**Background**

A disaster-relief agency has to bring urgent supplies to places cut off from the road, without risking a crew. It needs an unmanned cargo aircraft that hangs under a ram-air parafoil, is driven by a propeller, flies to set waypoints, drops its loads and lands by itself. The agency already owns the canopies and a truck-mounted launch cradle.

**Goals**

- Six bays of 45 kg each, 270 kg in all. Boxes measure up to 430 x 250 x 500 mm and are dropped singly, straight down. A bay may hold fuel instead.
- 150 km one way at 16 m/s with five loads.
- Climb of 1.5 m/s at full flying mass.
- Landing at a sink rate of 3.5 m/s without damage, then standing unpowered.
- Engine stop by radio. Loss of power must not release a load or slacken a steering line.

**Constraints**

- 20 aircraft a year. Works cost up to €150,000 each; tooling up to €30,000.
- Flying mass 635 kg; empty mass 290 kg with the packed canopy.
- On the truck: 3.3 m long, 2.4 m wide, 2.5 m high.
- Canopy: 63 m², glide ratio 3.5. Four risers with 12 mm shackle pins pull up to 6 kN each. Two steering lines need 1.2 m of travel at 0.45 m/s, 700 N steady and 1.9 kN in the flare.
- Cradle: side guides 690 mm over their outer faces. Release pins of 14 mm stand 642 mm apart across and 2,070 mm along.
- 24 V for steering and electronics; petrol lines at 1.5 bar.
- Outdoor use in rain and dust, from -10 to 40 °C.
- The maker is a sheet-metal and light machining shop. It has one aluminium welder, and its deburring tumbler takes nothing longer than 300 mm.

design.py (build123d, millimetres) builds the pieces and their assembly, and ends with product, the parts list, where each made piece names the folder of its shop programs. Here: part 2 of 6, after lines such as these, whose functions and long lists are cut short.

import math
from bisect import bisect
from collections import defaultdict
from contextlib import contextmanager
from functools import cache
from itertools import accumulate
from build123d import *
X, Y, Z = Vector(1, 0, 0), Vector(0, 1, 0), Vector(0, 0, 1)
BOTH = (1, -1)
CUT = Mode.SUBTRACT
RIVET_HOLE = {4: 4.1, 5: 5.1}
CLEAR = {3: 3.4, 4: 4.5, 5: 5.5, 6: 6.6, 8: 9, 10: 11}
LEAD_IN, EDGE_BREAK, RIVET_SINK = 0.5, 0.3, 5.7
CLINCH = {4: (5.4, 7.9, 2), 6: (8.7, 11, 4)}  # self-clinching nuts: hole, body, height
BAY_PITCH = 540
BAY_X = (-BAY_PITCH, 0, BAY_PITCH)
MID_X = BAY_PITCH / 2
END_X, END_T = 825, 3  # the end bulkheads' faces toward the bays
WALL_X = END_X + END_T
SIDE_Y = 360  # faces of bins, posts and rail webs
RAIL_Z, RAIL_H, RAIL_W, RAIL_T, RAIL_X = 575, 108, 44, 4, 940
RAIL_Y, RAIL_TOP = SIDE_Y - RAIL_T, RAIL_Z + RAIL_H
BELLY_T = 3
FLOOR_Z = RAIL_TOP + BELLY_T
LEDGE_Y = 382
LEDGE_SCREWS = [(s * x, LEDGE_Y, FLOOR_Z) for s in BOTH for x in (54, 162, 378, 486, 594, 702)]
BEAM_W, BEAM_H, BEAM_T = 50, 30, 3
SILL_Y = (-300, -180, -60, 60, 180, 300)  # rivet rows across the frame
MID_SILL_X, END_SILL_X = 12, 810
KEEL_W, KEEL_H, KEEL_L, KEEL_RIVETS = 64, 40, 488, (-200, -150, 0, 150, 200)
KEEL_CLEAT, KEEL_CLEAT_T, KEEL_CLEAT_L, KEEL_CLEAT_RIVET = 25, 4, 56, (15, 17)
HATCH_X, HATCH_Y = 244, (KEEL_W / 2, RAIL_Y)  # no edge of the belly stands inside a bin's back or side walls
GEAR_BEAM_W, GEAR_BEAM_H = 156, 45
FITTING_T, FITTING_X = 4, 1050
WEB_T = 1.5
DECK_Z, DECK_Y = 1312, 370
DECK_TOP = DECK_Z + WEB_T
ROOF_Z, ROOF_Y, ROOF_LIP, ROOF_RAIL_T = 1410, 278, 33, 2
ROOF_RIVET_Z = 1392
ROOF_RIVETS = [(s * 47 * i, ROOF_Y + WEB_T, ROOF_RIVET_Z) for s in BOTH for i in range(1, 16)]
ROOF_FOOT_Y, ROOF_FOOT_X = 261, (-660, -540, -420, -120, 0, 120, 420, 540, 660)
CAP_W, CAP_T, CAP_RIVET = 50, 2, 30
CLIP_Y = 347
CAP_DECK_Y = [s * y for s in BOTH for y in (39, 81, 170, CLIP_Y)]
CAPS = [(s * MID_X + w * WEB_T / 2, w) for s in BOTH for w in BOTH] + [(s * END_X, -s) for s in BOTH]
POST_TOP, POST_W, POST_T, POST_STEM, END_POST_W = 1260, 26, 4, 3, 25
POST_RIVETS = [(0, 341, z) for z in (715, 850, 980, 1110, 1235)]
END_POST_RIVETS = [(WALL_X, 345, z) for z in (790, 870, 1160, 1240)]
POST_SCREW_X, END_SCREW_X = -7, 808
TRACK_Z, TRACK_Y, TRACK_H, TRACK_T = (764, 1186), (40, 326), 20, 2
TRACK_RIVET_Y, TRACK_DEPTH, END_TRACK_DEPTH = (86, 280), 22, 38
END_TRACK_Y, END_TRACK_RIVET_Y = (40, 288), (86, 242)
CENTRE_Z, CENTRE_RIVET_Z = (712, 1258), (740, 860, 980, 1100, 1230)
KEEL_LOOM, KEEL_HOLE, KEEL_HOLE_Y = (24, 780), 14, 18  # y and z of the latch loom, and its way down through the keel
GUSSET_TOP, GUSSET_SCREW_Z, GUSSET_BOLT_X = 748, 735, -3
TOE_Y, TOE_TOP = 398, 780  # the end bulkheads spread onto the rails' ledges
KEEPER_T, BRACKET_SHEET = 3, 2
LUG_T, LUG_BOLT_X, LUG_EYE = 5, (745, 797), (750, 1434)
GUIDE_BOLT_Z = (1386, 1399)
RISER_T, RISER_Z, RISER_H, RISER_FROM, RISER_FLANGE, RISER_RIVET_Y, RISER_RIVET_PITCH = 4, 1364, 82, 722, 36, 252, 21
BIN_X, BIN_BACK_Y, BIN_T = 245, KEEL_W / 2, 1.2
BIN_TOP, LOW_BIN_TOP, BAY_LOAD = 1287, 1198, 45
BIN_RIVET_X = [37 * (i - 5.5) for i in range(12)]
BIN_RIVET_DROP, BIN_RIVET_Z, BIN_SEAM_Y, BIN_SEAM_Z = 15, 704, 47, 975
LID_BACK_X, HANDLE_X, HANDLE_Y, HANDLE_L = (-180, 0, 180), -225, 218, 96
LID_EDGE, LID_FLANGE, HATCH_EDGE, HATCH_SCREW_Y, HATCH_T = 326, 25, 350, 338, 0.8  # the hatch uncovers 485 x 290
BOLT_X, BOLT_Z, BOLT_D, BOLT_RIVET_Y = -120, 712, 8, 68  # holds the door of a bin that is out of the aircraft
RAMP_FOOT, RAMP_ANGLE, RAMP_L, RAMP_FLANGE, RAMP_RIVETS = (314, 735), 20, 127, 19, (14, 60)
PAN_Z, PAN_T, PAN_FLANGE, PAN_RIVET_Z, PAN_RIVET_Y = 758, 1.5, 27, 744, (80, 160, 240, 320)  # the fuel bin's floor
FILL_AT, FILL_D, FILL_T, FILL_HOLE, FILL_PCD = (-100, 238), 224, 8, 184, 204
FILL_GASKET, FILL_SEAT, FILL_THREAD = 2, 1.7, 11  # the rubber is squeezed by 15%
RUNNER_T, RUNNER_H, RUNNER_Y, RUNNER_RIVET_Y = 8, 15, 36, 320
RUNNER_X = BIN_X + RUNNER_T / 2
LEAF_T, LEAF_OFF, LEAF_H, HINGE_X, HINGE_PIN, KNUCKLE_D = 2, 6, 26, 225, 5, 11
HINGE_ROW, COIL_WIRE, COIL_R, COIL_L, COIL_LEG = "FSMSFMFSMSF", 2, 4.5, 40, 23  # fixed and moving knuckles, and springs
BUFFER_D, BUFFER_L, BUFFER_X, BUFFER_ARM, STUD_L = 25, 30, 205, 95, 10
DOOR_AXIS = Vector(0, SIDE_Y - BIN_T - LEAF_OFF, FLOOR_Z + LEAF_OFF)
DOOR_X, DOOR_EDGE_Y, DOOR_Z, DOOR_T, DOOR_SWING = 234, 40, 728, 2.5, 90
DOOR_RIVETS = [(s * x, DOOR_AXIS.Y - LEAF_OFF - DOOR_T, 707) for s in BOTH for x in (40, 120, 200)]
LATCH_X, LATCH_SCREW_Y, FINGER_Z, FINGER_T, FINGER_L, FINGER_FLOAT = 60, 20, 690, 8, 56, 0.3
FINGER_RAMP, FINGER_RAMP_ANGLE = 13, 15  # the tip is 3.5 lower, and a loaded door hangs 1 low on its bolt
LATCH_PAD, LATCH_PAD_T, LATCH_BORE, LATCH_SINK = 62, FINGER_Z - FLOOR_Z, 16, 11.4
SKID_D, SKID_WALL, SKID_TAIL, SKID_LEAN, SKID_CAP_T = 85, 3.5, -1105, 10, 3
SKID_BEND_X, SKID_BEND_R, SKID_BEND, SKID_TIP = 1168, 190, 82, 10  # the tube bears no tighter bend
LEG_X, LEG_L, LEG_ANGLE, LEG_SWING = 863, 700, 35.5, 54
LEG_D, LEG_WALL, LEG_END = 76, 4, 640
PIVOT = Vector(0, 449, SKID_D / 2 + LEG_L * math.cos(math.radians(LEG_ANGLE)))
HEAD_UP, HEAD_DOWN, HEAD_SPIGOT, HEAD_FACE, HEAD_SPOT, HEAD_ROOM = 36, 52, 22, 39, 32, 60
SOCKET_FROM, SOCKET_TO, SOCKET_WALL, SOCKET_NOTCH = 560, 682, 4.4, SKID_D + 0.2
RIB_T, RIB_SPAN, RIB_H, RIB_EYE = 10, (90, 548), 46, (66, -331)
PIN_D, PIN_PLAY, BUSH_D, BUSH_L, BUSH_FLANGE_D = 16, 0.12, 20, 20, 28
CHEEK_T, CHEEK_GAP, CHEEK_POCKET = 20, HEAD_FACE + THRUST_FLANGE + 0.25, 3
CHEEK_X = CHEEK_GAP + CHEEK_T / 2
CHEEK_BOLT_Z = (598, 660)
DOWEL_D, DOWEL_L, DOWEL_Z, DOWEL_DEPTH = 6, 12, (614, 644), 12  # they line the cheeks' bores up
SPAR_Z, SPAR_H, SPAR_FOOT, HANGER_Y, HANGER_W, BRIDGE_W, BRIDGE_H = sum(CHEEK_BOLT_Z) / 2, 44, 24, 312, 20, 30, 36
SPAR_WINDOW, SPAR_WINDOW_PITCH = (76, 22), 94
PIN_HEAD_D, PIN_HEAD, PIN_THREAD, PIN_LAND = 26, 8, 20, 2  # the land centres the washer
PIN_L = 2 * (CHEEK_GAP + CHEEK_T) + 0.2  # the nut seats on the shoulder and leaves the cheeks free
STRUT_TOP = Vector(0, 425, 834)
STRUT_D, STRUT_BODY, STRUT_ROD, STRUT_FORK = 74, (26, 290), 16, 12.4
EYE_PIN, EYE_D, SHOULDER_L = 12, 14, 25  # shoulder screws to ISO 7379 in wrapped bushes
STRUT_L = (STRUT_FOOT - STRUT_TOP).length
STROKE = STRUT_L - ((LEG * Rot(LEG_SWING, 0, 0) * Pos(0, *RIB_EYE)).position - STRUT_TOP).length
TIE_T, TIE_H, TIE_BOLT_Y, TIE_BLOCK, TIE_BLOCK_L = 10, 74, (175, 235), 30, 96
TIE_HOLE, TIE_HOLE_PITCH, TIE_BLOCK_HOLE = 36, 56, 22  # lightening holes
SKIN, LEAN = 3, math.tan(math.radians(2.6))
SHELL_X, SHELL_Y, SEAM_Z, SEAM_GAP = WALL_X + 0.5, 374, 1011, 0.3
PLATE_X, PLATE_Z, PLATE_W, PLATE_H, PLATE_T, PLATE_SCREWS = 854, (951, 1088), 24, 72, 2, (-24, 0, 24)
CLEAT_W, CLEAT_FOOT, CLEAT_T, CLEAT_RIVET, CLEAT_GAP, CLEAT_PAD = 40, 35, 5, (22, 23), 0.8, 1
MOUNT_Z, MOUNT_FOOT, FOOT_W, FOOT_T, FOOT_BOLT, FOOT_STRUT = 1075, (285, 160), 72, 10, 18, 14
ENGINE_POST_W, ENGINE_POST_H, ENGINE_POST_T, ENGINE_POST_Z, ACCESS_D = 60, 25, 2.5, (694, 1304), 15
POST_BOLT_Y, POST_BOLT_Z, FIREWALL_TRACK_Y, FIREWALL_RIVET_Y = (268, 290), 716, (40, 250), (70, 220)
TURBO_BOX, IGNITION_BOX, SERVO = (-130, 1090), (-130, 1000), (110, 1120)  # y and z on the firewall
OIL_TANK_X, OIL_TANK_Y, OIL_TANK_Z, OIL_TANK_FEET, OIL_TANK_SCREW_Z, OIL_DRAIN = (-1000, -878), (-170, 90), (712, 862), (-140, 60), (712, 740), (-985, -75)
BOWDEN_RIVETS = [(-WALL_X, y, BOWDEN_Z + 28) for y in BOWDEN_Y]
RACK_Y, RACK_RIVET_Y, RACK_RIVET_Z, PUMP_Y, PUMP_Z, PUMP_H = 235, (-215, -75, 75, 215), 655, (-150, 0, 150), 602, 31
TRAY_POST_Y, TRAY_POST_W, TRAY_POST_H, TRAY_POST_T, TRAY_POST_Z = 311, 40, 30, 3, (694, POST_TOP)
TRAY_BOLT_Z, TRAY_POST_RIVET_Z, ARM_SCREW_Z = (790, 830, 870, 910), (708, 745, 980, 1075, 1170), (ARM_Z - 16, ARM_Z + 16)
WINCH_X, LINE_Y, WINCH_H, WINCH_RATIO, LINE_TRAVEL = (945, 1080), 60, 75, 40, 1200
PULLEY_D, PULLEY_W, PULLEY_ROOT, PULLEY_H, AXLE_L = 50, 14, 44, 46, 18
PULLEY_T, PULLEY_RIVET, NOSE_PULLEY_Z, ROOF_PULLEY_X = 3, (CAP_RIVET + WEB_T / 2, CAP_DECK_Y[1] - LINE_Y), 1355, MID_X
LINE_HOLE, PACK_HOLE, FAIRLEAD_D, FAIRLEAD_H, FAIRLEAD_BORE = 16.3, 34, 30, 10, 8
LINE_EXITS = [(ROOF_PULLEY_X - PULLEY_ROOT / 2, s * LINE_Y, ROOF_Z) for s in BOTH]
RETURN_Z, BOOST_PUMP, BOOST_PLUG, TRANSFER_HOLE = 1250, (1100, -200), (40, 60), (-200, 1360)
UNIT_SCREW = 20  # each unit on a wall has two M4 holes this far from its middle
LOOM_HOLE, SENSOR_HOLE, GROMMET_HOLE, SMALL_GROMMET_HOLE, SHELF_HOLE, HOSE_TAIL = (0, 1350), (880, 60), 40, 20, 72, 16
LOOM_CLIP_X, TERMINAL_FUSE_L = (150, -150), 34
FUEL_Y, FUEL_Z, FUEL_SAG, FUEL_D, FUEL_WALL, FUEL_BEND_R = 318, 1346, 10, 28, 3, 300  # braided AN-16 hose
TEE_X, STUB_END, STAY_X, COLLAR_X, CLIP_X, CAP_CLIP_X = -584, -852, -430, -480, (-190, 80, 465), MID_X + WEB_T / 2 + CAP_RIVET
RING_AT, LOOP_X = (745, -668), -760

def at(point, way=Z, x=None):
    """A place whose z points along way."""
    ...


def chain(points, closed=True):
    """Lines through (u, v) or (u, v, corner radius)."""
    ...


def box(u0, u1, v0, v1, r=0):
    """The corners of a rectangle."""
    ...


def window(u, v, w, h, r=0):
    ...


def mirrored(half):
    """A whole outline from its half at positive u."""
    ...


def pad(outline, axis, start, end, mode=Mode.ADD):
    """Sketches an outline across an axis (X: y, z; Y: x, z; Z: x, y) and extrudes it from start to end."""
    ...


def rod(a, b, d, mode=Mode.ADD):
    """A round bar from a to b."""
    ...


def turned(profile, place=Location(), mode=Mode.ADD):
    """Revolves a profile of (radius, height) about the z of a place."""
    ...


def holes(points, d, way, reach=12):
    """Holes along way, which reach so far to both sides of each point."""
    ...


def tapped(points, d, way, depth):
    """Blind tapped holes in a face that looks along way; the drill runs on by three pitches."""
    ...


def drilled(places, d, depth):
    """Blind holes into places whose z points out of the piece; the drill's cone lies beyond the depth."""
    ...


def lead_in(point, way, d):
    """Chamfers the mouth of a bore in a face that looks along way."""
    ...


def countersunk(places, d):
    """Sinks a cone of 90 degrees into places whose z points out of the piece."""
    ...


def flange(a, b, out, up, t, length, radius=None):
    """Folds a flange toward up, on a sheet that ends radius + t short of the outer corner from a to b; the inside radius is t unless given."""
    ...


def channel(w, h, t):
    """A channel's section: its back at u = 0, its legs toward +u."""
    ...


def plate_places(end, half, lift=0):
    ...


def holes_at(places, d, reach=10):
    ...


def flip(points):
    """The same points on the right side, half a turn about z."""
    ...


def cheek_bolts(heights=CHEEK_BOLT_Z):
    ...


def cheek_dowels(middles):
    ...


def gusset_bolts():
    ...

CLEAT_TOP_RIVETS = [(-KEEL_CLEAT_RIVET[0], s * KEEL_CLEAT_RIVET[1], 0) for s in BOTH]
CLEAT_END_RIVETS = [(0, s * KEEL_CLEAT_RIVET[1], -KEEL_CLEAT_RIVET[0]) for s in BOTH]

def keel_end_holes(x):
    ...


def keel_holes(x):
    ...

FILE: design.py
@cache
def make_gear_beam():
    t, w, y = BEAM_T, GEAR_BEAM_W / 2, RAIL_Y
    with BuildPart() as beam:
        pad(box(2 * t - w, w - 2 * t, 2 * t - y, y - 2 * t), Z, RAIL_TOP - t, RAIL_TOP)
        for s in BOTH:
            flange((s * w, 2 * t - y, RAIL_TOP), (s * w, y - 2 * t, RAIL_TOP), X * s, -Z, t, GEAR_BEAM_H)
            flange((2 * t - w, s * y, RAIL_TOP), (w - 2 * t, s * y, RAIL_TOP), Y * s, -Z, t, RAIL_H - 10)
        holes([(a * CHEEK_X, b * y, z) for a in BOTH for b in BOTH for z in CHEEK_BOLT_Z], CLEAR[10], Y)
        holes([(END_SILL_X - LEG_X, v, RAIL_TOP) for v in SILL_Y], RIVET_HOLE[5], Z)
        holes([(w, v, RACK_RIVET_Z) for v in RACK_RIVET_Y], RIVET_HOLE[5], X)
        keel_end_holes(-w)
        for s in BOTH:
            pad(window(0, s * HANGER_Y, HANGER_W + 4, HANGER_W + 4, 2), Z, RAIL_TOP - t, RAIL_TOP, CUT)
        for v in (-190, 0, 190):  # lightening holes
            pad(window(8, v, 90, 160, 30), Z, RAIL_TOP - t, RAIL_TOP, CUT)
    return beam.part


@cache
def make_launch_fitting(end):
    """The fork that the launcher's release pin holds."""
    t, y = FITTING_T, RAIL_Y - BEAM_T
    start, edge = LEG_X - CHEEK_X - 13, y - 2 * t
    plan = [(start, edge), (FITTING_X, edge, 3), (FITTING_X, 329), (FITTING_X - 26, 329, 7), (FITTING_X - 26, 313, 7), (FITTING_X, 313), (FITTING_X, 296, 4), (900, 240, 30), (start, 290, 10)]
    with BuildPart() as fitting:
        pad([(end * p[0], *p[1:]) for p in plan], Z, RAIL_Z, RAIL_Z + t)
        flange((end * start, y, RAIL_Z), (end * (FITTING_X - 40), y, RAIL_Z), Y, Z, t, 54)
        pad([(end * 945, RAIL_Z + 54), (end * FITTING_X, RAIL_Z + 54), (end * FITTING_X, RAIL_Z + 24), (end * (FITTING_X - 40), RAIL_Z + 24)], Y, y - t - 1, y + 1, CUT)
        holes(cheek_bolts(CHEEK_BOLT_Z[:1]), CLEAR[10], Y)
        holes([(end * LEG_X, HANGER_Y, RAIL_Z)], 20, Z)  # for the hanger's screw and its key
    return fitting.part


@cache
def make_cross_beam():
    with BuildPart() as beam:
        pad([(v, RAIL_TOP - u) for u, v in channel(BEAM_W, BEAM_H, BEAM_T)], Y, 0.5 - RAIL_Y, RAIL_Y - 0.5)
        holes([(MID_SILL_X, y, RAIL_TOP) for y in SILL_Y], RIVET_HOLE[5], Z)
        for s in BOTH:
            keel_end_holes(s * BEAM_W / 2)
    return beam.part


@cache
def make_keel():
    with BuildPart() as keel:
        pad([(v, RAIL_TOP - u) for u, v in channel(KEEL_W, KEEL_H, BEAM_T)], X, -KEEL_L / 2, KEEL_L / 2)
        keel_holes(0)
    return keel.part


@cache
def make_keel_cleat():
    """A keel's end lies on it."""
    w, t = KEEL_CLEAT, KEEL_CLEAT_T
    with BuildPart() as cleat:
        pad([(0, 0), (-w, 0), (-w, -t), (-t, -t), (-t, -w), (0, -w)], Y, -KEEL_CLEAT_L / 2, KEEL_CLEAT_L / 2)
        holes(CLEAT_TOP_RIVETS, RIVET_HOLE[5], Z)
        holes(CLEAT_END_RIVETS, RIVET_HOLE[5], X)
    return cleat.part


@cache
def make_belly_plate():
    with BuildPart() as plate:
        pad(box(-WALL_X, WALL_X, -RAIL_Y - RAIL_W, RAIL_Y + RAIL_W, 5), Z, RAIL_TOP, FLOOR_Z)
        for x in BAY_X:
            for s in BOTH:
                pad(box(x - HATCH_X, x + HATCH_X, *[s * y for y in HATCH_Y], 3), Z, RAIL_TOP, FLOOR_Z, CUT)
            keel_holes(x)
        holes([(x, y, FLOOR_Z) for s in BOTH for x in (s * MID_X + MID_SILL_X, s * END_SILL_X) for y in SILL_Y], RIVET_HOLE[5], Z)
        holes(gusset_bolts() + flip(gusset_bolts()), CLEAR[6], Z)
        with Locations(*LEDGE_SCREWS, *flip(LEDGE_SCREWS)):
            CounterSinkHole(CLEAR[4] / 2, 4.5, BELLY_T + 1, 90)
    return plate.part


def bulkhead_holes(x, tracks=TRACK_RIVET_Y):
    """The rivet holes of tracks, cap angles and centre webs."""
    holes([(x, s * y, z) for s in BOTH for y in tracks for z in TRACK_Z] + [(x, y, DECK_Z - CAP_RIVET) for y in SILL_Y] + [(x, 0, z) for z in CENTRE_RIVET_Z], RIVET_HOLE[4], X, 5)


@cache
def make_bay_bulkhead():
    t, y = WEB_T, SIDE_Y - POST_T - 1
    with BuildPart() as web:
        pad(box(-y, y, FLOOR_Z + 2 * t, DECK_Z - 1), X, -t / 2, t / 2)
        flange((-t / 2, -322, FLOOR_Z), (-t / 2, 322, FLOOR_Z), -Z, X, t, 22)
        for s in BOTH:
            for z in (875, 1075):  # lightening holes
                pad(window(s * 180, z, 220, 150, 50), X, -t, t, CUT)
        bulkhead_holes(0)
        holes(POST_RIVETS + flip(POST_RIVETS), RIVET_HOLE[4], X)
        holes([(0, *KEEL_LOOM)], SMALL_GROMMET_HOLE, X)
        holes([(MID_SILL_X, v, FLOOR_Z) for v in SILL_Y], RIVET_HOLE[5], Z, 3)
    return web.part


def cleat_places(end):
    places = []
    for half in BOTH:
        for side, plate in zip(BOTH, plate_places(end, half)):
            spot = (plate * Pos(0, 0, -SKIN - CLEAT_GAP)).position
            places.append(at((end * WALL_X, spot.Y, spot.Z), (0, side, LEAN * half), X * end))
    return places


def cleat_rivets(end):
    return [(place * Pos(0, s * CLEAT_RIVET[0], -CLEAT_RIVET[1])).position for place in cleat_places(end) for s in BOTH]


def end_post_rivets(end):
    return [(end * x, s * y, z) for x, y, z in END_POST_RIVETS for s in BOTH]


def mount_corners():
    """Each foot of the engine truss: its middle, and the ways outward across and up."""
    return [(Vector(-WALL_X, a * MOUNT_FOOT[0], MOUNT_Z + b * MOUNT_FOOT[1]), Y * a, Z * b) for a in BOTH for b in BOTH]


def mount_bolts():
    return [middle + (u + v) * (s * FOOT_BOLT) for middle, u, v in mount_corners() for s in BOTH]


def post_bolts():
    return [Vector(-WALL_X, s * y, POST_BOLT_Z) for s in BOTH for y in POST_BOLT_Y]


def nose_pulleys():
    return [at((WALL_X, s * LINE_Y, NOSE_PULLEY_Z), X, Z) for s in BOTH]


def roof_pulleys():
    return [Pos(ROOF_PULLEY_X, s * LINE_Y, DECK_TOP) for s in BOTH]


def pulley_rivets(places):
    return [place * Pos(a * PULLEY_RIVET[0], b * PULLEY_RIVET[1], PULLEY_T) for place in places for a in BOTH for b in BOTH]


def firewall_screws():
    return [(-END_X, y + s * UNIT_SCREW, z) for y, z in (TURBO_BOX, IGNITION_BOX) for s in BOTH] + [(-END_X, SERVO[0], SERVO[1] + s * UNIT_SCREW) for s in BOTH]


def oil_tank_screws():
    return [(-END_X, y, z) for y in OIL_TANK_FEET for z in OIL_TANK_SCREW_Z]


def on_tray_posts(heights, sides=BOTH):
    return [(WALL_X, s * TRAY_POST_Y, z) for s in sides for z in heights]


def tray_post_holes():
    for heights, d in ((TRAY_BOLT_Z, CLEAR[6]), (TRAY_POST_RIVET_Z, RIVET_HOLE[4]), (ARM_SCREW_Z, CLEAR[4])):
        holes(on_tray_posts(heights), d, X)


def grommet_holes(x):
    return [(x, *LOOM_HOLE), *[(x, s * FUEL_Y, FUEL_Z) for s in BOTH]]


def riser_rivets(end):
    return [(end * WALL_X, s * RISER_RIVET_Y, RISER_Z + (k - 1.5) * RISER_RIVET_PITCH) for s in BOTH for k in range(4)]


def riser_bolts():
    """The lower row, behind the fuel line."""
    return [(s * x, ROOF_Y, 2 * RISER_Z - ROOF_RIVET_Z) for s in BOTH for x in LUG_BOLT_X]


def tie_bolts(end):
    return [(end * END_X, s * y, STRUT_TOP.Z) for s in BOTH for y in TIE_BOLT_Y]


@cache
def make_end_bulkhead(end):
    """The front bulkhead (1) or the firewall (-1)."""
    x = end * WALL_X
    with BuildPart() as wall:
        toe = [(330, FLOOR_Z + 2 * END_T), (330, FLOOR_Z), (TOE_Y, FLOOR_Z), (TOE_Y, FLOOR_Z + 14, 6), (SIDE_Y + 6, TOE_TOP, 40)]
        pad(mirrored([*toe, (SHELL_Y + 2, SEAM_Z), (SIDE_Y, ROOF_Z + 2, 66)]), X, end * END_X, x)
        flange((x, -325, FLOOR_Z), (x, 325, FLOOR_Z), -Z, X * -end, END_T, 30)
        holes([(end * END_SILL_X, y, FLOOR_Z) for y in SILL_Y], RIVET_HOLE[5], Z, 4)
        bulkhead_holes(x, END_TRACK_RIVET_Y if end > 0 else FIREWALL_RIVET_Y)
        holes(end_post_rivets(end) + cleat_rivets(end), RIVET_HOLE[4], X)
        holes(tie_bolts(end), CLEAR[10], X)
        holes(riser_rivets(end), RIVET_HOLE[5], X)
        holes(grommet_holes(x), GROMMET_HOLE, X)
        if end > 0:
            tray_post_holes()
            holes([p.position for p in pulley_rivets(nose_pulleys())], RIVET_HOLE[4], X)
            holes([(x, s * LINE_Y, NOSE_PULLEY_Z + PULLEY_ROOT / 2) for s in BOTH], 14, X)
            holes([(x, *KEEL_LOOM)], SMALL_GROMMET_HOLE, X)
            holes([(x, *TRANSFER_HOLE)], GROMMET_HOLE, X)
        else:
            holes(mount_bolts(), CLEAR[8], X)
            holes(post_bolts(), CLEAR[6], X)
            holes(firewall_screws(), CLEAR[4], X)
            holes(BOWDEN_RIVETS, RIVET_HOLE[4], X)
            holes(oil_tank_screws(), CLEAR[6], X)
    return wall.part


POST_SECTION = [(POST_W / 2, SIDE_Y), (-POST_W / 2, SIDE_Y), (-POST_W / 2, SIDE_Y - POST_T), (WEB_T / 2, SIDE_Y - POST_T), (WEB_T / 2, SIDE_Y - 30), (WEB_T / 2 + POST_STEM, SIDE_Y - 30), (WEB_T / 2 + POST_STEM, SIDE_Y - POST_T), (POST_W / 2, SIDE_Y - POST_T)]


@cache
def make_bay_post():
    with BuildPart() as post:
        pad(POST_SECTION, Z, FLOOR_Z, POST_TOP)
        holes(POST_RIVETS, RIVET_HOLE[4], X)
        holes([(POST_SCREW_X, SIDE_Y, z) for z in (*TRACK_Z, GUSSET_SCREW_Z)], 4, Y, 6)
    return post.part


@cache
def make_end_post(end, side):
    w, t = END_POST_W, POST_T
    with BuildPart() as post:
        pad([(end * (END_X - u), side * (SIDE_Y - v)) for u, v in ((0, 0), (w, 0), (w, t), (t, t), (t, w), (0, w))], Z, FLOOR_Z, POST_TOP)
        holes(end_post_rivets(end) + cleat_rivets(end), RIVET_HOLE[4], X)
        holes([(end * END_SCREW_X, side * SIDE_Y, z) for z in TRACK_Z], 4, Y, 6)
    return post.part


@cache
def make_centre_web(span):
    """Takes the frame's shear between two bulkheads."""
    t, y = WEB_T, -16
    with BuildPart() as web:
        pad(box(2 * t - span / 2, span / 2 - 2 * t, *CENTRE_Z), Y, y, y + t)
        for s in BOTH:
            flange((s * span / 2, y, CENTRE_Z[0]), (s * span / 2, y, CENTRE_Z[1]), X * s, Y, t, 26)
        holes([(a * 128, y, sum(CENTRE_Z) / 2 + b * 130) for a in BOTH for b in BOTH], 190, Y)
        holes([(s * span / 2, 0, z) for s in BOTH for z in CENTRE_RIVET_Z], RIVET_HOLE[4], X)
    return web.part


POST_FACE, POST_GRIP = -END_X + CAP_T, END_T + CAP_T + ENGINE_POST_T


@cache
def make_engine_post(side):
    """Its screws' heads lie inside it, and a key reaches them through its far wall."""
    w, h, t, y = ENGINE_POST_W, ENGINE_POST_H, ENGINE_POST_T, side * MOUNT_FOOT[0]
    with BuildPart() as post:
        pad(window(POST_FACE + h / 2, y, h, w), Z, *ENGINE_POST_Z)
        pad(window(POST_FACE + h / 2, y, h - 2 * t, w - 2 * t), Z, *ENGINE_POST_Z, CUT)
        for spots, d in ((mount_bolts(), 8), (post_bolts(), 6)):
            holes(spots, CLEAR[d], X)
            holes([(POST_FACE + h, p.Y, p.Z) for p in spots], ACCESS_D, X, t + 1)
        holes([(-WALL_X, side * SILL_Y[-1], DECK_Z - CAP_RIVET)], RIVET_HOLE[4], X)
    return post.part


@cache
def make_tray_post():
    with BuildPart() as post:
        pad([(END_X - u, TRAY_POST_Y + v) for u, v in channel(TRAY_POST_W, TRAY_POST_H, TRAY_POST_T)], Z, *TRAY_POST_Z)
        tray_post_holes()
    return post.part


@cache
def make_post_packer():
    """Fills the room that the cap angle leaves between the firewall and an engine post."""
    y = MOUNT_FOOT[0]
    with BuildPart() as packer:
        pad(box(y - ENGINE_POST_W / 2, y + ENGINE_POST_W / 2, ENGINE_POST_Z[0], DECK_Z - CAP_W - 0.2), X, -CAP_T / 2, CAP_T / 2)
        for low, high in ((POST_BOLT_Z + 20, MOUNT_Z - MOUNT_FOOT[1] - FOOT_W / 2), (MOUNT_Z - MOUNT_FOOT[1] + FOOT_W / 2, MOUNT_Z + MOUNT_FOOT[1] - FOOT_W / 2)):
            pad(box(y - 22, y + 22, low, high, 8), X, -CAP_T, CAP_T, CUT)
        for spots, d in ((mount_bolts(), 8), (post_bolts(), 6)):
            holes([(0, p.Y, p.Z) for p in spots], CLEAR[d], X)
    return packer.part


@cache
def make_track(depth, span=TRACK_Y, rivets_y=TRACK_RIVET_Y):
    middle = sum(span) / 2
    with BuildPart() as track:
        pad(channel(TRACK_H, depth, TRACK_T), Y, span[0] - middle, span[1] - middle)
        holes([(0, y - middle, 0) for y in rivets_y], RIVET_HOLE[4], X, 4)
    return track.part


@cache
def make_cap_angle():
    w, t = CAP_W, CAP_T
    with BuildPart() as cap:
        pad([(u, DECK_Z - v) for u, v in ((0, 0), (w, 0), (w, t), (t, t), (t, w), (0, w))], Y, -DECK_Y, DECK_Y)
        holes([(0, y, DECK_Z - CAP_RIVET) for y in SILL_Y], RIVET_HOLE[4], X)
        holes([(CAP_RIVET, y, DECK_Z) for y in (*CAP_DECK_Y, ROOF_FOOT_Y, -ROOF_FOOT_Y)], RIVET_HOLE[4], Z)
    return cap.part


def cap_rivets(across):
    return [(x + way * CAP_RIVET, y, DECK_Z) for x, way in CAPS for y in across]

def roof_foot_rivets():
    return [(x, s * ROOF_FOOT_Y, DECK_Z) for x in ROOF_FOOT_X for s in BOTH]


def loom_clip_rivets():
    return [(x, CLIP_Y - FUEL_Y, DECK_TOP + 2) for x in LOOM_CLIP_X]


def deck_screws():
    """Under the D-rings and the tie-down loops."""
    return [(x + u, s * 350, DECK_Z) for x in (*RING_AT, LOOP_X + 22) for u in (-12, 12) for s in BOTH]


@cache
def make_deck():
    with BuildPart() as deck:
        pad(box(-END_X, END_X, -DECK_Y, DECK_Y, 3), Z, DECK_Z, DECK_TOP)
        for s in BOTH:  # access to the roof box
            pad(window(s * BAY_PITCH, 0, 380, 420, 50), Z, DECK_Z, DECK_TOP, CUT)
            pad(window(0, s * 142, 380, 176, 50), Z, DECK_Z, DECK_TOP, CUT)
        holes(cap_rivets((*CAP_DECK_Y, ROOF_FOOT_Y, -ROOF_FOOT_Y)) + roof_foot_rivets() + loom_clip_rivets(), RIVET_HOLE[4], Z)
        holes([(x, s * CLIP_Y, DECK_Z) for x in CLIP_X for s in BOTH] + [(STAY_X + 15, s * FUEL_Y + v, DECK_Z) for s in BOTH for v in (-21, 21)], RIVET_HOLE[4], Z)
        holes(deck_screws(), CLEAR[4], Z)
    return deck.part


def roof_side_holes():
    holes(ROOF_RIVETS + flip(ROOF_RIVETS), RIVET_HOLE[4], Y, 5)
    holes([(a * x, b * ROOF_Y, ROOF_RIVET_Z) for a in BOTH for b in BOTH for x in LUG_BOLT_X], 8.4, Y, 5)
    holes([(0, s * ROOF_Y, z) for s in BOTH for z in GUIDE_BOLT_Z], CLEAR[5], Y, 5)


@cache
def make_upper_rail():
    t, x = ROOF_RAIL_T, END_X - 0.5
    with BuildPart() as rail:
        pad(box(-x, x, DECK_TOP + 2 * t, ROOF_Z - 2 * WEB_T), Y, ROOF_Y - t, ROOF_Y)
        flange((-x, ROOF_Y, DECK_TOP), (x, ROOF_Y, DECK_TOP), -Z, -Y, t, 28)
        roof_side_holes()
        holes(riser_bolts(), 8.4, Y)
        holes(cap_rivets([ROOF_FOOT_Y]) + roof_foot_rivets(), RIVET_HOLE[4], Z)
    return rail.part


@cache
def make_roof_cover():
    t, x, y = WEB_T, END_X - 1, ROOF_Y + WEB_T
    with BuildPart() as cover:
        pad(box(-x, x, 2 * t - y, y - 2 * t), Z, ROOF_Z - t, ROOF_Z)
        for s in BOTH:
            flange((-x, s * y, ROOF_Z), (x, s * y, ROOF_Z), Y * s, -Z, t, ROOF_LIP)
        roof_side_holes()
        holes(LINE_EXITS, LINE_HOLE, Z, 4)  # steering lines
    return cover.part


@cache
def make_riser_lug():
    x, z = LUG_EYE
    with BuildPart() as lug:
        pad([(x - 21, ROOF_RIVET_Z - 13, 4), (x + 64, ROOF_RIVET_Z - 13, 4), (x + 64, ROOF_RIVET_Z + 16, 4), (x + 14, z + 18, 16), (x - 21, z + 18, 16)], Y, -LUG_T / 2, LUG_T / 2)
        holes([(x, 0, z)], 14, Y)  # for a 12 mm shackle pin
        holes([(u, 0, ROOF_RIVET_Z) for u in LUG_BOLT_X], 8.4, Y)
    return lug.part


@cache
def make_riser_bracket():
    """Backs a riser lug inside the roof box and leads its pull into the end bulkhead."""
    t, y, h = RISER_T, ROOF_Y - ROOF_RAIL_T, RISER_H / 2
    with BuildPart() as bracket:
        pad([(RISER_FROM, -h, 8), (END_X - 2 * t, -h), (END_X - 2 * t, h), (RISER_FROM, h, 8)], Y, y - t, y)
        flange((END_X, y, -h), (END_X, y, h), X, -Y, t, RISER_FLANGE)
        holes([(x, y, s * (ROOF_RIVET_Z - RISER_Z)) for x in LUG_BOLT_X for s in BOTH], 8.4, Y)
        holes([(x, v, z - RISER_Z) for x, v, z in riser_rivets(1)], RIVET_HOLE[5], X)
    return bracket.part


@cache
def make_guide_lug():
    with BuildPart() as lug:
        pad(box(-17, 17, ROOF_Z - 44, LUG_EYE[1] + 16, 15), Y, ROOF_Y + WEB_T, ROOF_Y + WEB_T + LUG_T)
        holes([(0, ROOF_Y, LUG_EYE[1])], 12, Y)
        holes([(0, ROOF_Y, z) for z in GUIDE_BOLT_Z], CLEAR[5], Y)
    return lug.part


@cache
def make_post_gusset():
    t, x, toe = BRACKET_SHEET, POST_W / 2, RAIL_Y + RAIL_W - 2
    with BuildPart() as gusset:
        pad([(SIDE_Y + 2 * t, FLOOR_Z + 2 * t), (toe, FLOOR_Z + 2 * t), (toe, FLOOR_Z + 14, 4), (SIDE_Y + 18, GUSSET_TOP, 4), (SIDE_Y + 2 * t, GUSSET_TOP)], X, x - t, x)
        flange((x, SIDE_Y, FLOOR_Z + 8), (x, SIDE_Y, GUSSET_TOP), -Y, -X, t, 28)
        flange((x, SIDE_Y + 8, FLOOR_Z), (x, toe, FLOOR_Z), -Z, -X, t, 28)
        holes([(POST_SCREW_X, SIDE_Y, GUSSET_SCREW_Z)], CLEAR[4], Y, 3)
        holes([(GUSSET_BOLT_X, LEDGE_Y, FLOOR_Z)], CLEAR[6], Z, 3)
    return gusset.part


KEEPER_X = MID_X - RUNNER_X
END_KEEPER_X = END_SCREW_X - BAY_PITCH - RUNNER_X


@cache
def make_keeper():
    """Holds the runners of two bins to a post."""
    with BuildPart() as keeper:
        pad(mirrored([(8, -13), (12, -8), (KEEPER_X + 7, -8, 3), (KEEPER_X + 7, 8, 3), (12, 8), (8, 13)]), Z, 0, KEEPER_T)
        holes([(x, 0, 0) for x in (-KEEPER_X, -POST_SCREW_X, KEEPER_X)], CLEAR[4], Z)
    return keeper.part


@cache
def make_end_keeper():
    with BuildPart() as keeper:
        pad([(-9, -13, 3), (6, -13), (10, -8), (END_KEEPER_X + 7, -8, 3), (END_KEEPER_X + 7, 8, 3), (10, 8), (6, 13), (-9, 13, 3)], Z, 0, KEEPER_T)
        holes([(0, 0, 0), (END_KEEPER_X, 0, 0)], CLEAR[4], Z)
    return keeper.part


@cache
def make_shell_cleat():
    w, foot, t = CLEAT_W, CLEAT_FOOT, CLEAT_T
    with BuildPart() as cleat:
        pad([(0, 0), (w, 0), (w, -t), (t, -t), (t, -foot), (0, -foot)], Y, -PLATE_H / 2, PLATE_H / 2)
        holes([(PLATE_X - WALL_X, v, 0) for v in PLATE_SCREWS], 5, Z)
        holes([(0, s * CLEAT_RIVET[0], -CLEAT_RIVET[1]) for s in BOTH], RIVET_HOLE[4], X)
    return cleat.part


@cache
def make_edge_plate(thickness):
    """The plate outside a fairing's edge, or the rubber pad under it."""
    with BuildPart() as plate:
        pad(window(0, 0, PLATE_W, PLATE_H, 3), Z, 0, thickness)
        holes([(0, v, 0) for v in PLATE_SCREWS], CLEAR[5], Z)
    return plate.part


@cache
def make_pump_rack():
    x = -LEG_X - GEAR_BEAM_W / 2
    with BuildPart() as rack:
        pad(box(-RACK_Y, RACK_Y, PUMP_Z - 14, RAIL_TOP - 6, 6), X, x, x - BEAM_T)
        for y in PUMP_Y:
            pad(window(y, PUMP_Z + 33, 96, 36, 6), X, x, x - BEAM_T, CUT)
        holes([(x, y, RACK_RIVET_Z) for y in RACK_RIVET_Y], RIVET_HOLE[5], X)
        holes([(x, y + s * UNIT_SCREW, PUMP_Z) for y in PUMP_Y for s in BOTH], CLEAR[4], X)
    return rack.part


# Bins and doors, drawn on the left side of the middle bay

RAMP = Pos(0, *RAMP_FOOT) * Rot(90 - RAMP_ANGLE, 0, 0)
FILL_SCREWS = [(Pos(*FILL_AT) * Rot(0, 0, a) * Pos(FILL_PCD / 2, 0)).position for a in range(15, 360, 30)]


def ramp_rivets(frame=RAMP):
    return [(frame * Pos(s * BIN_X, v, -11)).position for s in BOTH for v in RAMP_RIVETS]


def pan_rivets():
    return [Vector(s * BIN_X, y, PAN_RIVET_Z) for s in BOTH for y in PAN_RIVET_Y]


def pan_back_rivets():
    return [(x, BIN_BACK_Y, PAN_RIVET_Z) for x in LID_BACK_X]


def bolt_rivets():
    return [(BOLT_X + s * 15, BOLT_RIVET_Y, DOOR_Z) for s in BOTH]


def buffer_seats():
    return [(s * BUFFER_X, DOOR_AXIS.Y - BUFFER_ARM, DOOR_Z) for s in BOTH]


def hatch_screws():
    """Down into the lid, and forward into the bin's back; the bin's top lies at 0."""
    return [(x, HATCH_SCREW_Y, 0) for x in LID_BACK_X], [(x, BIN_BACK_Y, -BIN_RIVET_DROP) for x in LID_BACK_X]


def flush_rivets(y, heights, sheets):
    """On the inner face of a bin's two sides, so many sheets thick; z points into the bin."""
    return [at((s * (BIN_X - sheets * BIN_T), y, z), X * -s) for s in BOTH for z in heights]


SEAM_RIVETS, RUNNER_RIVETS = flush_rivets(BIN_SEAM_Y, (*TRACK_Z, BIN_SEAM_Z), 2), flush_rivets(RUNNER_RIVET_Y, TRACK_Z, 1)


def handle_screws():
    return [(HANDLE_X, HANDLE_Y + s * HANDLE_L / 2, -BIN_T) for s in BOTH]


@cache
def make_bin_shell(top):
    t = BIN_T
    with BuildPart() as shell:
        pad(box(2 * t - BIN_X, BIN_X - 2 * t, FLOOR_Z, top), Y, SIDE_Y - t, SIDE_Y)
        for s in BOTH:
            flange((s * BIN_X, SIDE_Y, FLOOR_Z), (s * BIN_X, SIDE_Y, top), X * s, -Y, t, SIDE_Y - BIN_BACK_Y)
        holes([(x, SIDE_Y, z) for x in BIN_RIVET_X for z in (BIN_RIVET_Z, top - BIN_RIVET_DROP)], RIVET_HOLE[4], Y)
        holes_at(SEAM_RIVETS + RUNNER_RIVETS, RIVET_HOLE[4])
        countersunk(RUNNER_RIVETS, RIVET_SINK)
        holes(pan_rivets() if top == LOW_BIN_TOP else ramp_rivets(), RIVET_HOLE[4], X)
    return shell.part


@cache
def make_bin_back(top):
    t, x = BIN_T, BIN_X - BIN_T
    with BuildPart() as back:
        pad(box(2 * t - x, x - 2 * t, FLOOR_Z, top - t), Y, BIN_BACK_Y, BIN_BACK_Y + t)
        for s in BOTH:
            flange((s * x, BIN_BACK_Y, FLOOR_Z), (s * x, BIN_BACK_Y, top - t), X * s, Y, t, 26)
        pad(box(LATCH_X - 15, LATCH_X + FINGER_L + 4, FLOOR_Z - 5, FINGER_Z + FINGER_T + 3, 3), Y, BIN_BACK_Y, BIN_BACK_Y + t, CUT)  # for the latch finger
        holes_at(SEAM_RIVETS, RIVET_HOLE[4])
        countersunk(SEAM_RIVETS, RIVET_SINK)
        holes([(u, BIN_BACK_Y, top - BIN_RIVET_DROP) for u in LID_BACK_X], RIVET_HOLE[4] if top == LOW_BIN_TOP else CLINCH[4][0], Y)
        holes([(BOLT_X, BIN_BACK_Y, BOLT_Z)], BOLT_D + 2, Y)
        if top == LOW_BIN_TOP:
            holes(pan_back_rivets(), RIVET_HOLE[4], Y)
    return back.part


@cache
def make_bin_lid(fuel):
    """On a cargo bin it is only a ledge along the outer wall, and the hatch covers the rest."""
    t, x, back, front = BIN_T, BIN_X - 5, BIN_BACK_Y + BIN_T, SIDE_Y - BIN_T
    with BuildPart() as lid:
        pad(box(-x, x, back + 2 * t if fuel else LID_EDGE, front - 2 * t), Z, -t, 0)
        flange((-x, front, 0), (x, front, 0), Y, -Z, t, LID_FLANGE)
        holes([(u, front, -BIN_RIVET_DROP) for u in BIN_RIVET_X], RIVET_HOLE[4], Y)
        if fuel:
            flange((-x, back, 0), (x, back, 0), -Y, -Z, t, LID_FLANGE)
            holes([(u, back, -BIN_RIVET_DROP) for u in LID_BACK_X], RIVET_HOLE[4], Y)
            holes(handle_screws(), CLEAR[4], Z)
            holes([FILL_AT], FILL_HOLE, Z)
            holes(FILL_SCREWS, CLEAR[5], Z)
        else:
            holes(hatch_screws()[0], CLINCH[4][0], Z)
    return lid.part


@cache
def make_bin_hatch():
    t, x = HATCH_T, BIN_X - 5
    with BuildPart() as hatch:
        pad([(-BIN_X, BIN_BACK_Y + t), (BIN_X, BIN_BACK_Y + t), (BIN_X, HATCH_EDGE, 5), (-BIN_X, HATCH_EDGE, 5)], Z, 0, t)
        flange((-x, BIN_BACK_Y - t, t), (x, BIN_BACK_Y - t, t), -Y, -Z, t, LID_FLANGE)
        for points, way in zip(hatch_screws(), (Z, Y)):
            holes(points, CLEAR[4], way)
    return hatch.part


@cache
def make_bin_ramp():
    """Leads the load past the ledge that the open door makes."""
    t, x = BIN_T, BIN_X - BIN_T
    with BuildPart() as ramp:
        pad(box(2 * t - x, x - 2 * t, 0, RAMP_L), Z, -t, 0)
        for s in BOTH:
            flange((s * x, RAMP_RIVETS[0] - 10, 0), (s * x, RAMP_RIVETS[1] + 10, 0), X * s, -Z, t, RAMP_FLANGE)
        holes(ramp_rivets(Location()), RIVET_HOLE[4], X)
    return ramp.part


@cache
def make_floor_pan():
    """Carries the fuel bladder clear of the door."""
    t, x, back, front = PAN_T, BIN_X - BIN_T, BIN_BACK_Y + BIN_T, SIDE_Y - BIN_T
    with BuildPart() as pan:
        pad(box(2 * t - x, x - 2 * t, back + 2 * t, front - 2 * t), Z, PAN_Z - t, PAN_Z)
        for s, y in ((-1, back), (1, front)):
            flange((2 * t - x, y, PAN_Z), (x - 2 * t, y, PAN_Z), Y * s, -Z, t, PAN_FLANGE)
            flange((s * x, back + 28, PAN_Z), (s * x, front - 2 * t, PAN_Z), X * s, -Z, t, PAN_FLANGE)
        holes(pan_rivets(), RIVET_HOLE[4], X)
        holes(pan_back_rivets(), RIVET_HOLE[4], Y)
    return pan.part


@cache
def make_bladder():
    """With a ring of blind nuts under its mouth."""
    top, x, (y0, y1), wall = LOW_BIN_TOP - BIN_T, BIN_X - 5, (BIN_BACK_Y + 5, SIDE_Y - 5), 1.5
    with BuildPart() as bladder:
        for inset, mode in ((0, Mode.ADD), (wall, CUT)):
            pad(box(inset - x, x - inset, PAN_Z + inset, top - inset, 40 - inset), Y, y0 + inset, y1 - inset, mode)
        rod((*FILL_AT, top - 8), (*FILL_AT, top), FILL_PCD + 14)
        holes([(*FILL_AT, top)], FILL_HOLE, Z)
        for p in FILL_SCREWS:
            rod(p + Z * top, p + Z * (top - FILL_THREAD - 2), 10)
        holes([p + Z * top for p in FILL_SCREWS], 5, Z, FILL_THREAD)
    return bladder.part


@cache
def make_fill_gasket():
    """Lies between the fuel bin's lid and its fill plate."""
    with BuildPart() as gasket:
        rod((*FILL_AT, 0), (*FILL_AT, FILL_GASKET), FILL_D)
        holes([FILL_AT], FILL_HOLE, Z)
        holes(FILL_SCREWS, CLEAR[5], Z)
    return gasket.part


@cache
def make_fill_plate():
    """A flush cap on top, and the transfer pump on its stalk below."""
    foot, r = PAN_Z + 4 - LOW_BIN_TOP - FILL_SEAT, FILL_D / 2
    with BuildPart() as plate:
        turned([(0, 0), (r, 0), (r, FILL_T, 2), (r - 18, FILL_T), (r - 20, FILL_T + 4), (0, FILL_T + 4)], Pos(*FILL_AT))
        turned([(42, FILL_T + 2), (44, FILL_T + 2), (44, FILL_T + 4), (42, FILL_T + 4)], Pos(*FILL_AT) * Pos(30, 20), CUT)
        turned([(0, foot), (22, foot), (22, foot + 90), (5, foot + 90), (5, 0), (0, 0)], Pos(*FILL_AT) * Pos(0, -60))
        holes(FILL_SCREWS, CLEAR[5], Z)
    return plate.part


@cache
def make_spring_bolt():
    under = DOOR_Z - DOOR_T
    with BuildPart() as bolt:
        pad(window(BOLT_X, BOLT_RIVET_Y, 44, 42, 3), Z, under - 2, under)
        pad(box(BOLT_X - 7, BOLT_X + 7, BOLT_Z - 7, under - 1, 3), Y, BOLT_RIVET_Y - 21, BOLT_RIVET_Y + 21)
        turned([(0, -2), (BOLT_D / 2, -2), (BOLT_D / 2, 62), (8, 62), (8, 70, 2), (0, 70)], at((BOLT_X, DOOR_EDGE_Y, BOLT_Z), Y))
        holes(bolt_rivets(), RIVET_HOLE[4], Z)
    return bolt.part


@cache
def make_runner():
    with BuildPart() as runner:
        pad(window(0, 0, RUNNER_T, RUNNER_H), Y, RUNNER_Y, SIDE_Y)
        holes([(0, y, 0) for y in (BIN_SEAM_Y, RUNNER_RIVET_Y)], RIVET_HOLE[4], X)
        tapped([(0, SIDE_Y, 0)], 4, Y, 10)
    return runner.part


@cache
def make_bay_door():
    t, hinge = DOOR_T, DOOR_AXIS.Y - LEAF_OFF
    with BuildPart() as door:
        pad(box(2 * t - DOOR_X, DOOR_X - 2 * t, DOOR_EDGE_Y + 2 * t, hinge - 2 * t), Z, DOOR_Z - t, DOOR_Z)
        for y, out in ((DOOR_EDGE_Y, -Y), (hinge, Y)):
            flange((2 * t - DOOR_X, y, DOOR_Z), (DOOR_X - 2 * t, y, DOOR_Z), out, -Z, t, DOOR_Z - FINGER_Z - FINGER_T)
        for s in BOTH:
            flange((s * DOOR_X, DOOR_EDGE_Y + 2 * t, DOOR_Z), (s * DOOR_X, hinge - 2 * t, DOOR_Z), X * s, -Z, t, 20)
        holes(DOOR_RIVETS, RIVET_HOLE[4], Y)
        holes(bolt_rivets(), RIVET_HOLE[4], Z)
        holes([(BOLT_X, DOOR_EDGE_Y, BOLT_Z)], BOLT_D + 0.4, Y)
        holes(buffer_seats(), 6, Z)
    return door.part


@cache
def make_door_buffer():
    """Meets the rail's liner as the door stands open, and takes its swing in 6 mm."""
    with BuildPart() as buffer:
        turned([(3, 0), (BUFFER_D / 2, 0), (BUFFER_D / 2, BUFFER_L, 2), (0, BUFFER_L), (0, STUD_L), (3, STUD_L)])
    return buffer.part


HINGE_STEP = 2 * HINGE_X / len(HINGE_ROW)


def hinge_stations(kind):
    return [(k + 0.5) * HINGE_STEP - HINGE_X for k, letter in enumerate(HINGE_ROW) if letter == kind]


def coil_leg(side, height):
    """A point on a spring's leg in the fixed (1) or moving (-1) leaf."""
    return Vector(-side * (COIL_L / 2 - 0.6 * COIL_WIRE), side * COIL_R, height)


@cache
def make_hinge_leaf(fixed):
    """One leaf of the piano hinge, with a pressed pocket for a leg of each spring; the fixed one has the pin."""
    side, (_, y, z) = 1 if fixed else -1, DOOR_AXIS
    face, back = y + side * LEAF_OFF, y + side * (LEAF_OFF - LEAF_T)
    with BuildPart() as leaf:
        pad(box(-HINGE_X, HINGE_X, z + KNUCKLE_D / 2 + 1, z + LEAF_H), Y, face, back)
        for x in hinge_stations("F" if fixed else "M"):
            a, b = x - HINGE_STEP / 2 + 0.2, x + HINGE_STEP / 2 - 0.2
            pad(box(a, b, z, z + KNUCKLE_D), Y, face, back)
            rod(DOOR_AXIS + X * a, DOOR_AXIS + X * b, KNUCKLE_D)
        for x in hinge_stations("S"):
            x += coil_leg(side, 0).X
            pad(box(x - 4, x + 4, z + COIL_LEG - 9, z + LEAF_H), Y, back, back - side * LEAF_T)
            pad(box(x - 0.6 * COIL_WIRE, x + 0.6 * COIL_WIRE, z, z + COIL_LEG + 1), Y, face, y + side * (COIL_R - COIL_WIRE / 2), CUT)
        rod(DOOR_AXIS - X * HINGE_X, DOOR_AXIS + X * HINGE_X, HINGE_PIN if fixed else HINGE_PIN + 0.1, Mode.ADD if fixed else CUT)
        holes([(x, face, BIN_RIVET_Z) for x in BIN_RIVET_X] if fixed else DOOR_RIVETS, RIVET_HOLE[4], Y)
    return leaf.part


@cache
def make_hinge_spring():
    """19 coils of music wire, wound on by 125 degrees where the door is shut: 0.65 N m there, 1.1 where it is open."""
    r = 0.55 * COIL_WIRE
    with BuildPart() as spring:
        turned(box(COIL_R - r, COIL_R + r, -COIL_L / 2, COIL_L / 2), at((0, 0, 0), X))
        for side in BOTH:
            rod(coil_leg(side, 0), coil_leg(side, COIL_LEG), COIL_WIRE)
    return spring.part


@cache
def make_hinge_stop():
    """A rubber pad between the leaves, which holds the shut door level with the latch finger."""
    with BuildPart() as stop:
        pad(box(-30, 30, LEAF_H - 8, LEAF_H), Y, LEAF_T - LEAF_OFF, LEAF_OFF - LEAF_T)
    return stop.part


def flatted_hole(reach):
    """For a 10 mm shaft with a flat."""
    with BuildPart() as hole:
        Cylinder(5.08, 2 * reach)
        pad(box(-6, 6, -6, -4.08), Z, -reach, reach, CUT)
    add(hole.part, mode=CUT)


@cache
def make_latch_pad():
    """The finger floats on its shaft and bears here, so the load on a door passes by the actuator."""
    with BuildPart() as plate:
        pad(window(0, 0, LATCH_PAD, LATCH_PAD, 6), Z, -LATCH_PAD_T, 0)
        holes([(0, 0, 0)], LATCH_BORE, Z)
        with Locations(*[(0, s * LATCH_SCREW_Y, 0) for s in BOTH]):
            CounterSinkHole(CLEAR[5] / 2, LATCH_SINK / 2, LATCH_PAD_T + 1, 90)
    return plate.part


@cache
def make_latch_finger():
    """Its ramp goes under the door's edge, and lifts it off the spring bolt."""
    with BuildPart() as finger:
        pad(mirrored([(13, -13, 12), (9, FINGER_L, 7)]), Z, 0, FINGER_T)
        split(bisect_by=Plane((0, FINGER_L - FINGER_RAMP, FINGER_T), z_dir=Z.rotate(Axis.X, -FINGER_RAMP_ANGLE)), keep=Keep.BOTTOM)
        flatted_hole(FINGER_T + 1)
    return finger.part


# Landing gear, drawn along a leg that hangs straight down from its pin

def skid_path():
    run = SKID_BEND_R * math.tan(math.radians(SKID_BEND / 2))
    tip = X * (SKID_BEND_X + run) + X.rotate(Axis.Z, SKID_BEND) * (run + SKID_TIP)
    return Plane.XZ * chain([(SKID_TAIL, 0), (SKID_BEND_X + run, 0, SKID_BEND_R), (tip.X, tip.Y)], closed=False)


@cache
def make_skid():
    with BuildPart() as skid:
        with BuildSketch(Plane.YZ.offset(SKID_TAIL)):
            Circle(SKID_D / 2)
            Circle(SKID_D / 2 - SKID_WALL, mode=CUT)
        sweep(path=skid_path())
    return skid.part


@cache
def make_skid_cap():
    with BuildPart() as cap:
        with BuildSketch():
            Circle(SKID_D / 2 - 2)
        extrude(amount=SKID_CAP_T)
    return cap.part


def tube(d, wall, start, end):
    with BuildSketch(Plane.XY.offset(start)) as section:
        Circle(d / 2)
        Circle(d / 2 - wall, mode=CUT)
    extrude(section.sketch, amount=abs(end - start), dir=Z * (end - start))


@cache
def make_foot_socket():
    with BuildPart() as socket:
        tube(SKID_D, SOCKET_WALL, -SOCKET_TO, -SOCKET_FROM)
        holes([(0, 0, -LEG_L)], SOCKET_NOTCH, X, SKID_D)
    return socket.part


@cache
def make_leg_tube():
    with BuildPart() as leg:
        tube(LEG_D, LEG_WALL, -LEG_END, -HEAD_DOWN)
        holes([(0, -LEG_D / 2, 30 - SOCKET_FROM)], 4, Y, 6)  # vent for welding
    return leg.part


@cache
def make_leg_rib():
    (top, bottom), (y, z), r = RIB_SPAN, RIB_EYE, LEG_D / 2
    with BuildPart() as rib:
        pad([(r, -top), (RIB_H, -top - 8), (RIB_H, z + 24, 4), (y + 16, z + 18, 14), (y + 16, z - 12, 14), (RIB_H, z - 56, 10), (RIB_H, 8 - bottom), (r, -bottom)], X, -RIB_T / 2, RIB_T / 2)
        holes([(0, y, z)], EYE_D, X)
    return rib.part


HEAD_PROFILE = [(0, HEAD_UP), (SKID_D / 2 - 2, HEAD_UP), (SKID_D / 2, HEAD_UP - 2), (SKID_D / 2, -HEAD_DOWN), (LEG_D / 2 - LEG_WALL - 0.15, -HEAD_DOWN), (LEG_D / 2 - LEG_WALL - 0.15, 1 - HEAD_DOWN - HEAD_SPIGOT), (LEG_D / 2 - LEG_WALL - 1.15, -HEAD_DOWN - HEAD_SPIGOT), (HEAD_ROOM / 2, -HEAD_DOWN - HEAD_SPIGOT), (HEAD_ROOM / 2, -22), (0, -22)]


@cache
def make_leg_head():
    with BuildPart() as head:
        turned(HEAD_PROFILE)
        holes([(s * (HEAD_FACE + 10), 0, 0) for s in BOTH], HEAD_SPOT, X, 10)
        holes([(0, 0, 0)], BUSH_D, X, SKID_D)
        for s in BOTH:
            lead_in((s * HEAD_FACE, 0, 0), X * s, BUSH_D)
    return head.part


def bush_profile(flange_t):
    r = BUSH_FLANGE_D / 2
    return [(PIN_D / 2, flange_t), (r - 1, flange_t), (r, flange_t - 1), (r, 0), (BUSH_D / 2 + 0.025, 0), (BUSH_D / 2 + 0.025, 1 - BUSH_L), (BUSH_D / 2 - 0.4, -BUSH_L), (PIN_D / 2, -BUSH_L)]


@cache
def make_hinge_bush(flange_t):
    with BuildPart() as bush:
        turned(bush_profile(flange_t))
    return bush.part


PIN_PROFILE = [(0, PIN_HEAD), (PIN_HEAD_D / 2 - 1, PIN_HEAD), (PIN_HEAD_D / 2, PIN_HEAD - 1), (PIN_HEAD_D / 2, 0), ((PIN_D - PIN_PLAY) / 2, 0), ((PIN_D - PIN_PLAY) / 2, 1 - PIN_L), (PIN_D / 2 - 0.6, -PIN_L), (6, -PIN_L), (6, -PIN_L - PIN_LAND), (4.7, -PIN_L - PIN_LAND), (4.7, -PIN_L - PIN_LAND - 3), (6, -PIN_L - PIN_LAND - 3), (6, 1.2 - PIN_L - PIN_THREAD), (4.8, -PIN_L - PIN_THREAD), (0, -PIN_L - PIN_THREAD)]


@cache
def make_hinge_pin():
    with BuildPart() as pin:
        turned(PIN_PROFILE)
    return pin.part


CHEEK_OUTLINE = [(SIDE_Y, RAIL_Z + RAIL_T + 1), (PIVOT.Y + 26, RAIL_Z + RAIL_T + 1, 22), (PIVOT.Y + 26, PIVOT.Z + 14, 22), (PIVOT.Y - 22, RAIL_TOP - RAIL_T - 1, 10), (SIDE_Y, RAIL_TOP - RAIL_T - 1)]
CHEEK_RECESS = [(SIDE_Y + 34, 588, 6), (PIVOT.Y - 20, 588, 6), (PIVOT.Y - 20, 628, 6), (PIVOT.Y - 2, 638, 6), (PIVOT.Y - 26, 670, 6), (SIDE_Y + 34, 670, 6)]


@cache
def make_leg_cheek():
    with BuildPart() as cheek:
        pad(CHEEK_OUTLINE, X, -CHEEK_T / 2, CHEEK_T / 2)
        for s in BOTH:
            pad(CHEEK_RECESS, X, s * CHEEK_T / 2, s * (CHEEK_T / 2 - CHEEK_POCKET), CUT)
            lead_in(PIVOT + X * (s * CHEEK_T / 2), X * s, PIN_D)
        holes([PIVOT], PIN_D, X)
        tapped([(0, SIDE_Y, z) for z in CHEEK_BOLT_Z], 10, -Y, 22)
        drilled([at(p, -Y) for p in cheek_dowels([0])], DOWEL_D, DOWEL_DEPTH)
    return cheek.part


@cache
def make_strut_tie():
    """Joins the two struts of one end, and comes through the fairing as their lugs."""
    y, z, h = STRUT_TOP.Y, STRUT_TOP.Z, TIE_H / 2
    with BuildPart() as tie:
        pad(mirrored([(385, z - h, 10), (y + 16, z - 13, 14), (y + 16, z + 13, 14), (385, z + h, 10)]), X, -TIE_T / 2, TIE_T / 2)
        holes([(0, s * y, z) for s in BOTH], EYE_D, X)
        holes([(0, s * v, z) for s in BOTH for v in TIE_BOLT_Y], 10, X)
        holes([(0, k * TIE_HOLE_PITCH, z) for k in range(-2, 3)], TIE_HOLE, X)
    return tie.part


@cache
def make_tie_block():
    """Stands the tie off the bulkhead."""
    pitch = TIE_BOLT_Y[1] - TIE_BOLT_Y[0]
    with BuildPart() as block:
        Box(TIE_BLOCK, TIE_BLOCK_L, TIE_BLOCK)
        holes([(0, s * pitch / 2, 0) for s in BOTH], CLEAR[10], X, TIE_BLOCK)
        holes([(0, 0, 0)], TIE_BLOCK_HOLE, X, TIE_BLOCK)
    return block.part


SPAR_Y = RAIL_Y - BEAM_T - SPAR_FOOT
HANGER_FOOT = SPAR_Z + BRIDGE_H / 2


@cache
def make_gear_spar():
    """Joins the cheeks of the left and the right leg."""
    (low, high), y, h = CHEEK_BOLT_Z, RAIL_Y - BEAM_T, SPAR_H / 2
    with BuildPart() as spar:
        pad(mirrored([(SPAR_Y, SPAR_Z - h, 1), (SPAR_Y, low - 12, 2), (y - FITTING_T, low - 12, 2), (y - FITTING_T, SPAR_Z + 2), (y, SPAR_Z + 2), (y, high + 12, 2), (SPAR_Y, high + 12, 2), (SPAR_Y, SPAR_Z + h, 1)]), X, -CHEEK_T / 2, CHEEK_T / 2)
        holes([(0, s * y, z) for s in BOTH for z in CHEEK_BOLT_Z], CLEAR[10], Y, SPAR_FOOT + 1)
        holes([(0, s * HANGER_Y, SPAR_Z) for s in BOTH], CLEAR[10], X)
        for k in range(6):
            pad(window((k - 2.5) * SPAR_WINDOW_PITCH, SPAR_Z, *SPAR_WINDOW, 10), X, -CHEEK_T, CHEEK_T, CUT)
    return spar.part


@cache
def make_spar_bridge():
    """Lies between two spars, under a hanger."""
    with BuildPart() as bridge:
        Box(2 * CHEEK_GAP, BRIDGE_W, BRIDGE_H)
        holes([(0, 0, 0)], CLEAR[10], Z, BRIDGE_H)
        for s in BOTH:
            tapped([(s * CHEEK_GAP, 0, 0)], 10, X * s, 18)
    return bridge.part


@cache
def make_tie_hanger():
    """The tie slides through its eye. It holds the strut's thrust against the pull of the leg's pin."""
    w, z, h = HANGER_W / 2, STRUT_TOP.Z, TIE_H / 2
    with BuildPart() as hanger:
        pad(mirrored([(w, HANGER_FOOT), (w, z - h - 36, 20), (2 * w, z - h - 12, 20), (2 * w, z + h + 18, 8)]), Y, -w, w)
        pad(box(-TIE_T / 2 - 2.2, TIE_T / 2 + 2.2, z - h - 1, z + h + 0.2), Y, -w, w, CUT)
        tapped([(0, 0, HANGER_FOOT)], 10, -Z, 18)
    return hanger.part


def fork(z, way):
    """A strut's fork round a lug at z; its shank lies toward way."""
    throat = 26 if way < 0 else 38
    pad([(-14, z - way * 15, 13), (14, z - way * 15, 13), (14, z + way * (throat + 8)), (-14, z + way * (throat + 8))], X, -STRUT_FORK, STRUT_FORK)
    pad(box(-20, 20, z - way * 20, z + way * throat), X, -RIB_T / 2 - 0.3, RIB_T / 2 + 0.3, CUT)
    holes([(0, 0, z)], EYE_PIN + 0.05, X, 20)

@cache
def make_strut_body():
    """With the seam of its end cap, and the ring of its gland."""
    (top, bottom), r = STRUT_BODY, STRUT_D / 2
    with BuildPart() as body:
        fork(0, -1)
        turned([(0, -top - 2), (r - 9, -top - 2), (r, -top - 10, 6), (r, 22 - bottom), (r - 1, 21 - bottom), (r, 20 - bottom), (r, 10 - bottom, 4), (r - 8, 4 - bottom), (25, 4 - bottom), (25, 6 - bottom), (22, 6 - bottom), (22, 4 - bottom), (16, 4 - bottom), (16, -bottom - 4), (STRUT_ROD / 2 + 0.05, -bottom - 4), (STRUT_ROD / 2 + 0.05, 20 - bottom), (22, 20 - bottom), (22, 40 - bottom + STROKE), (0, 40 - bottom + STROKE)])
    return body.part


@cache
def make_strut_rod():
    piston = 20 - STRUT_BODY[1]
    with BuildPart() as ram:
        fork(-STRUT_L, 1)
        rod((0, 0, 42 - STRUT_L), (0, 0, piston), STRUT_ROD)
        rod((0, 0, piston), (0, 0, piston + 20), 43.9)
    return ram.part
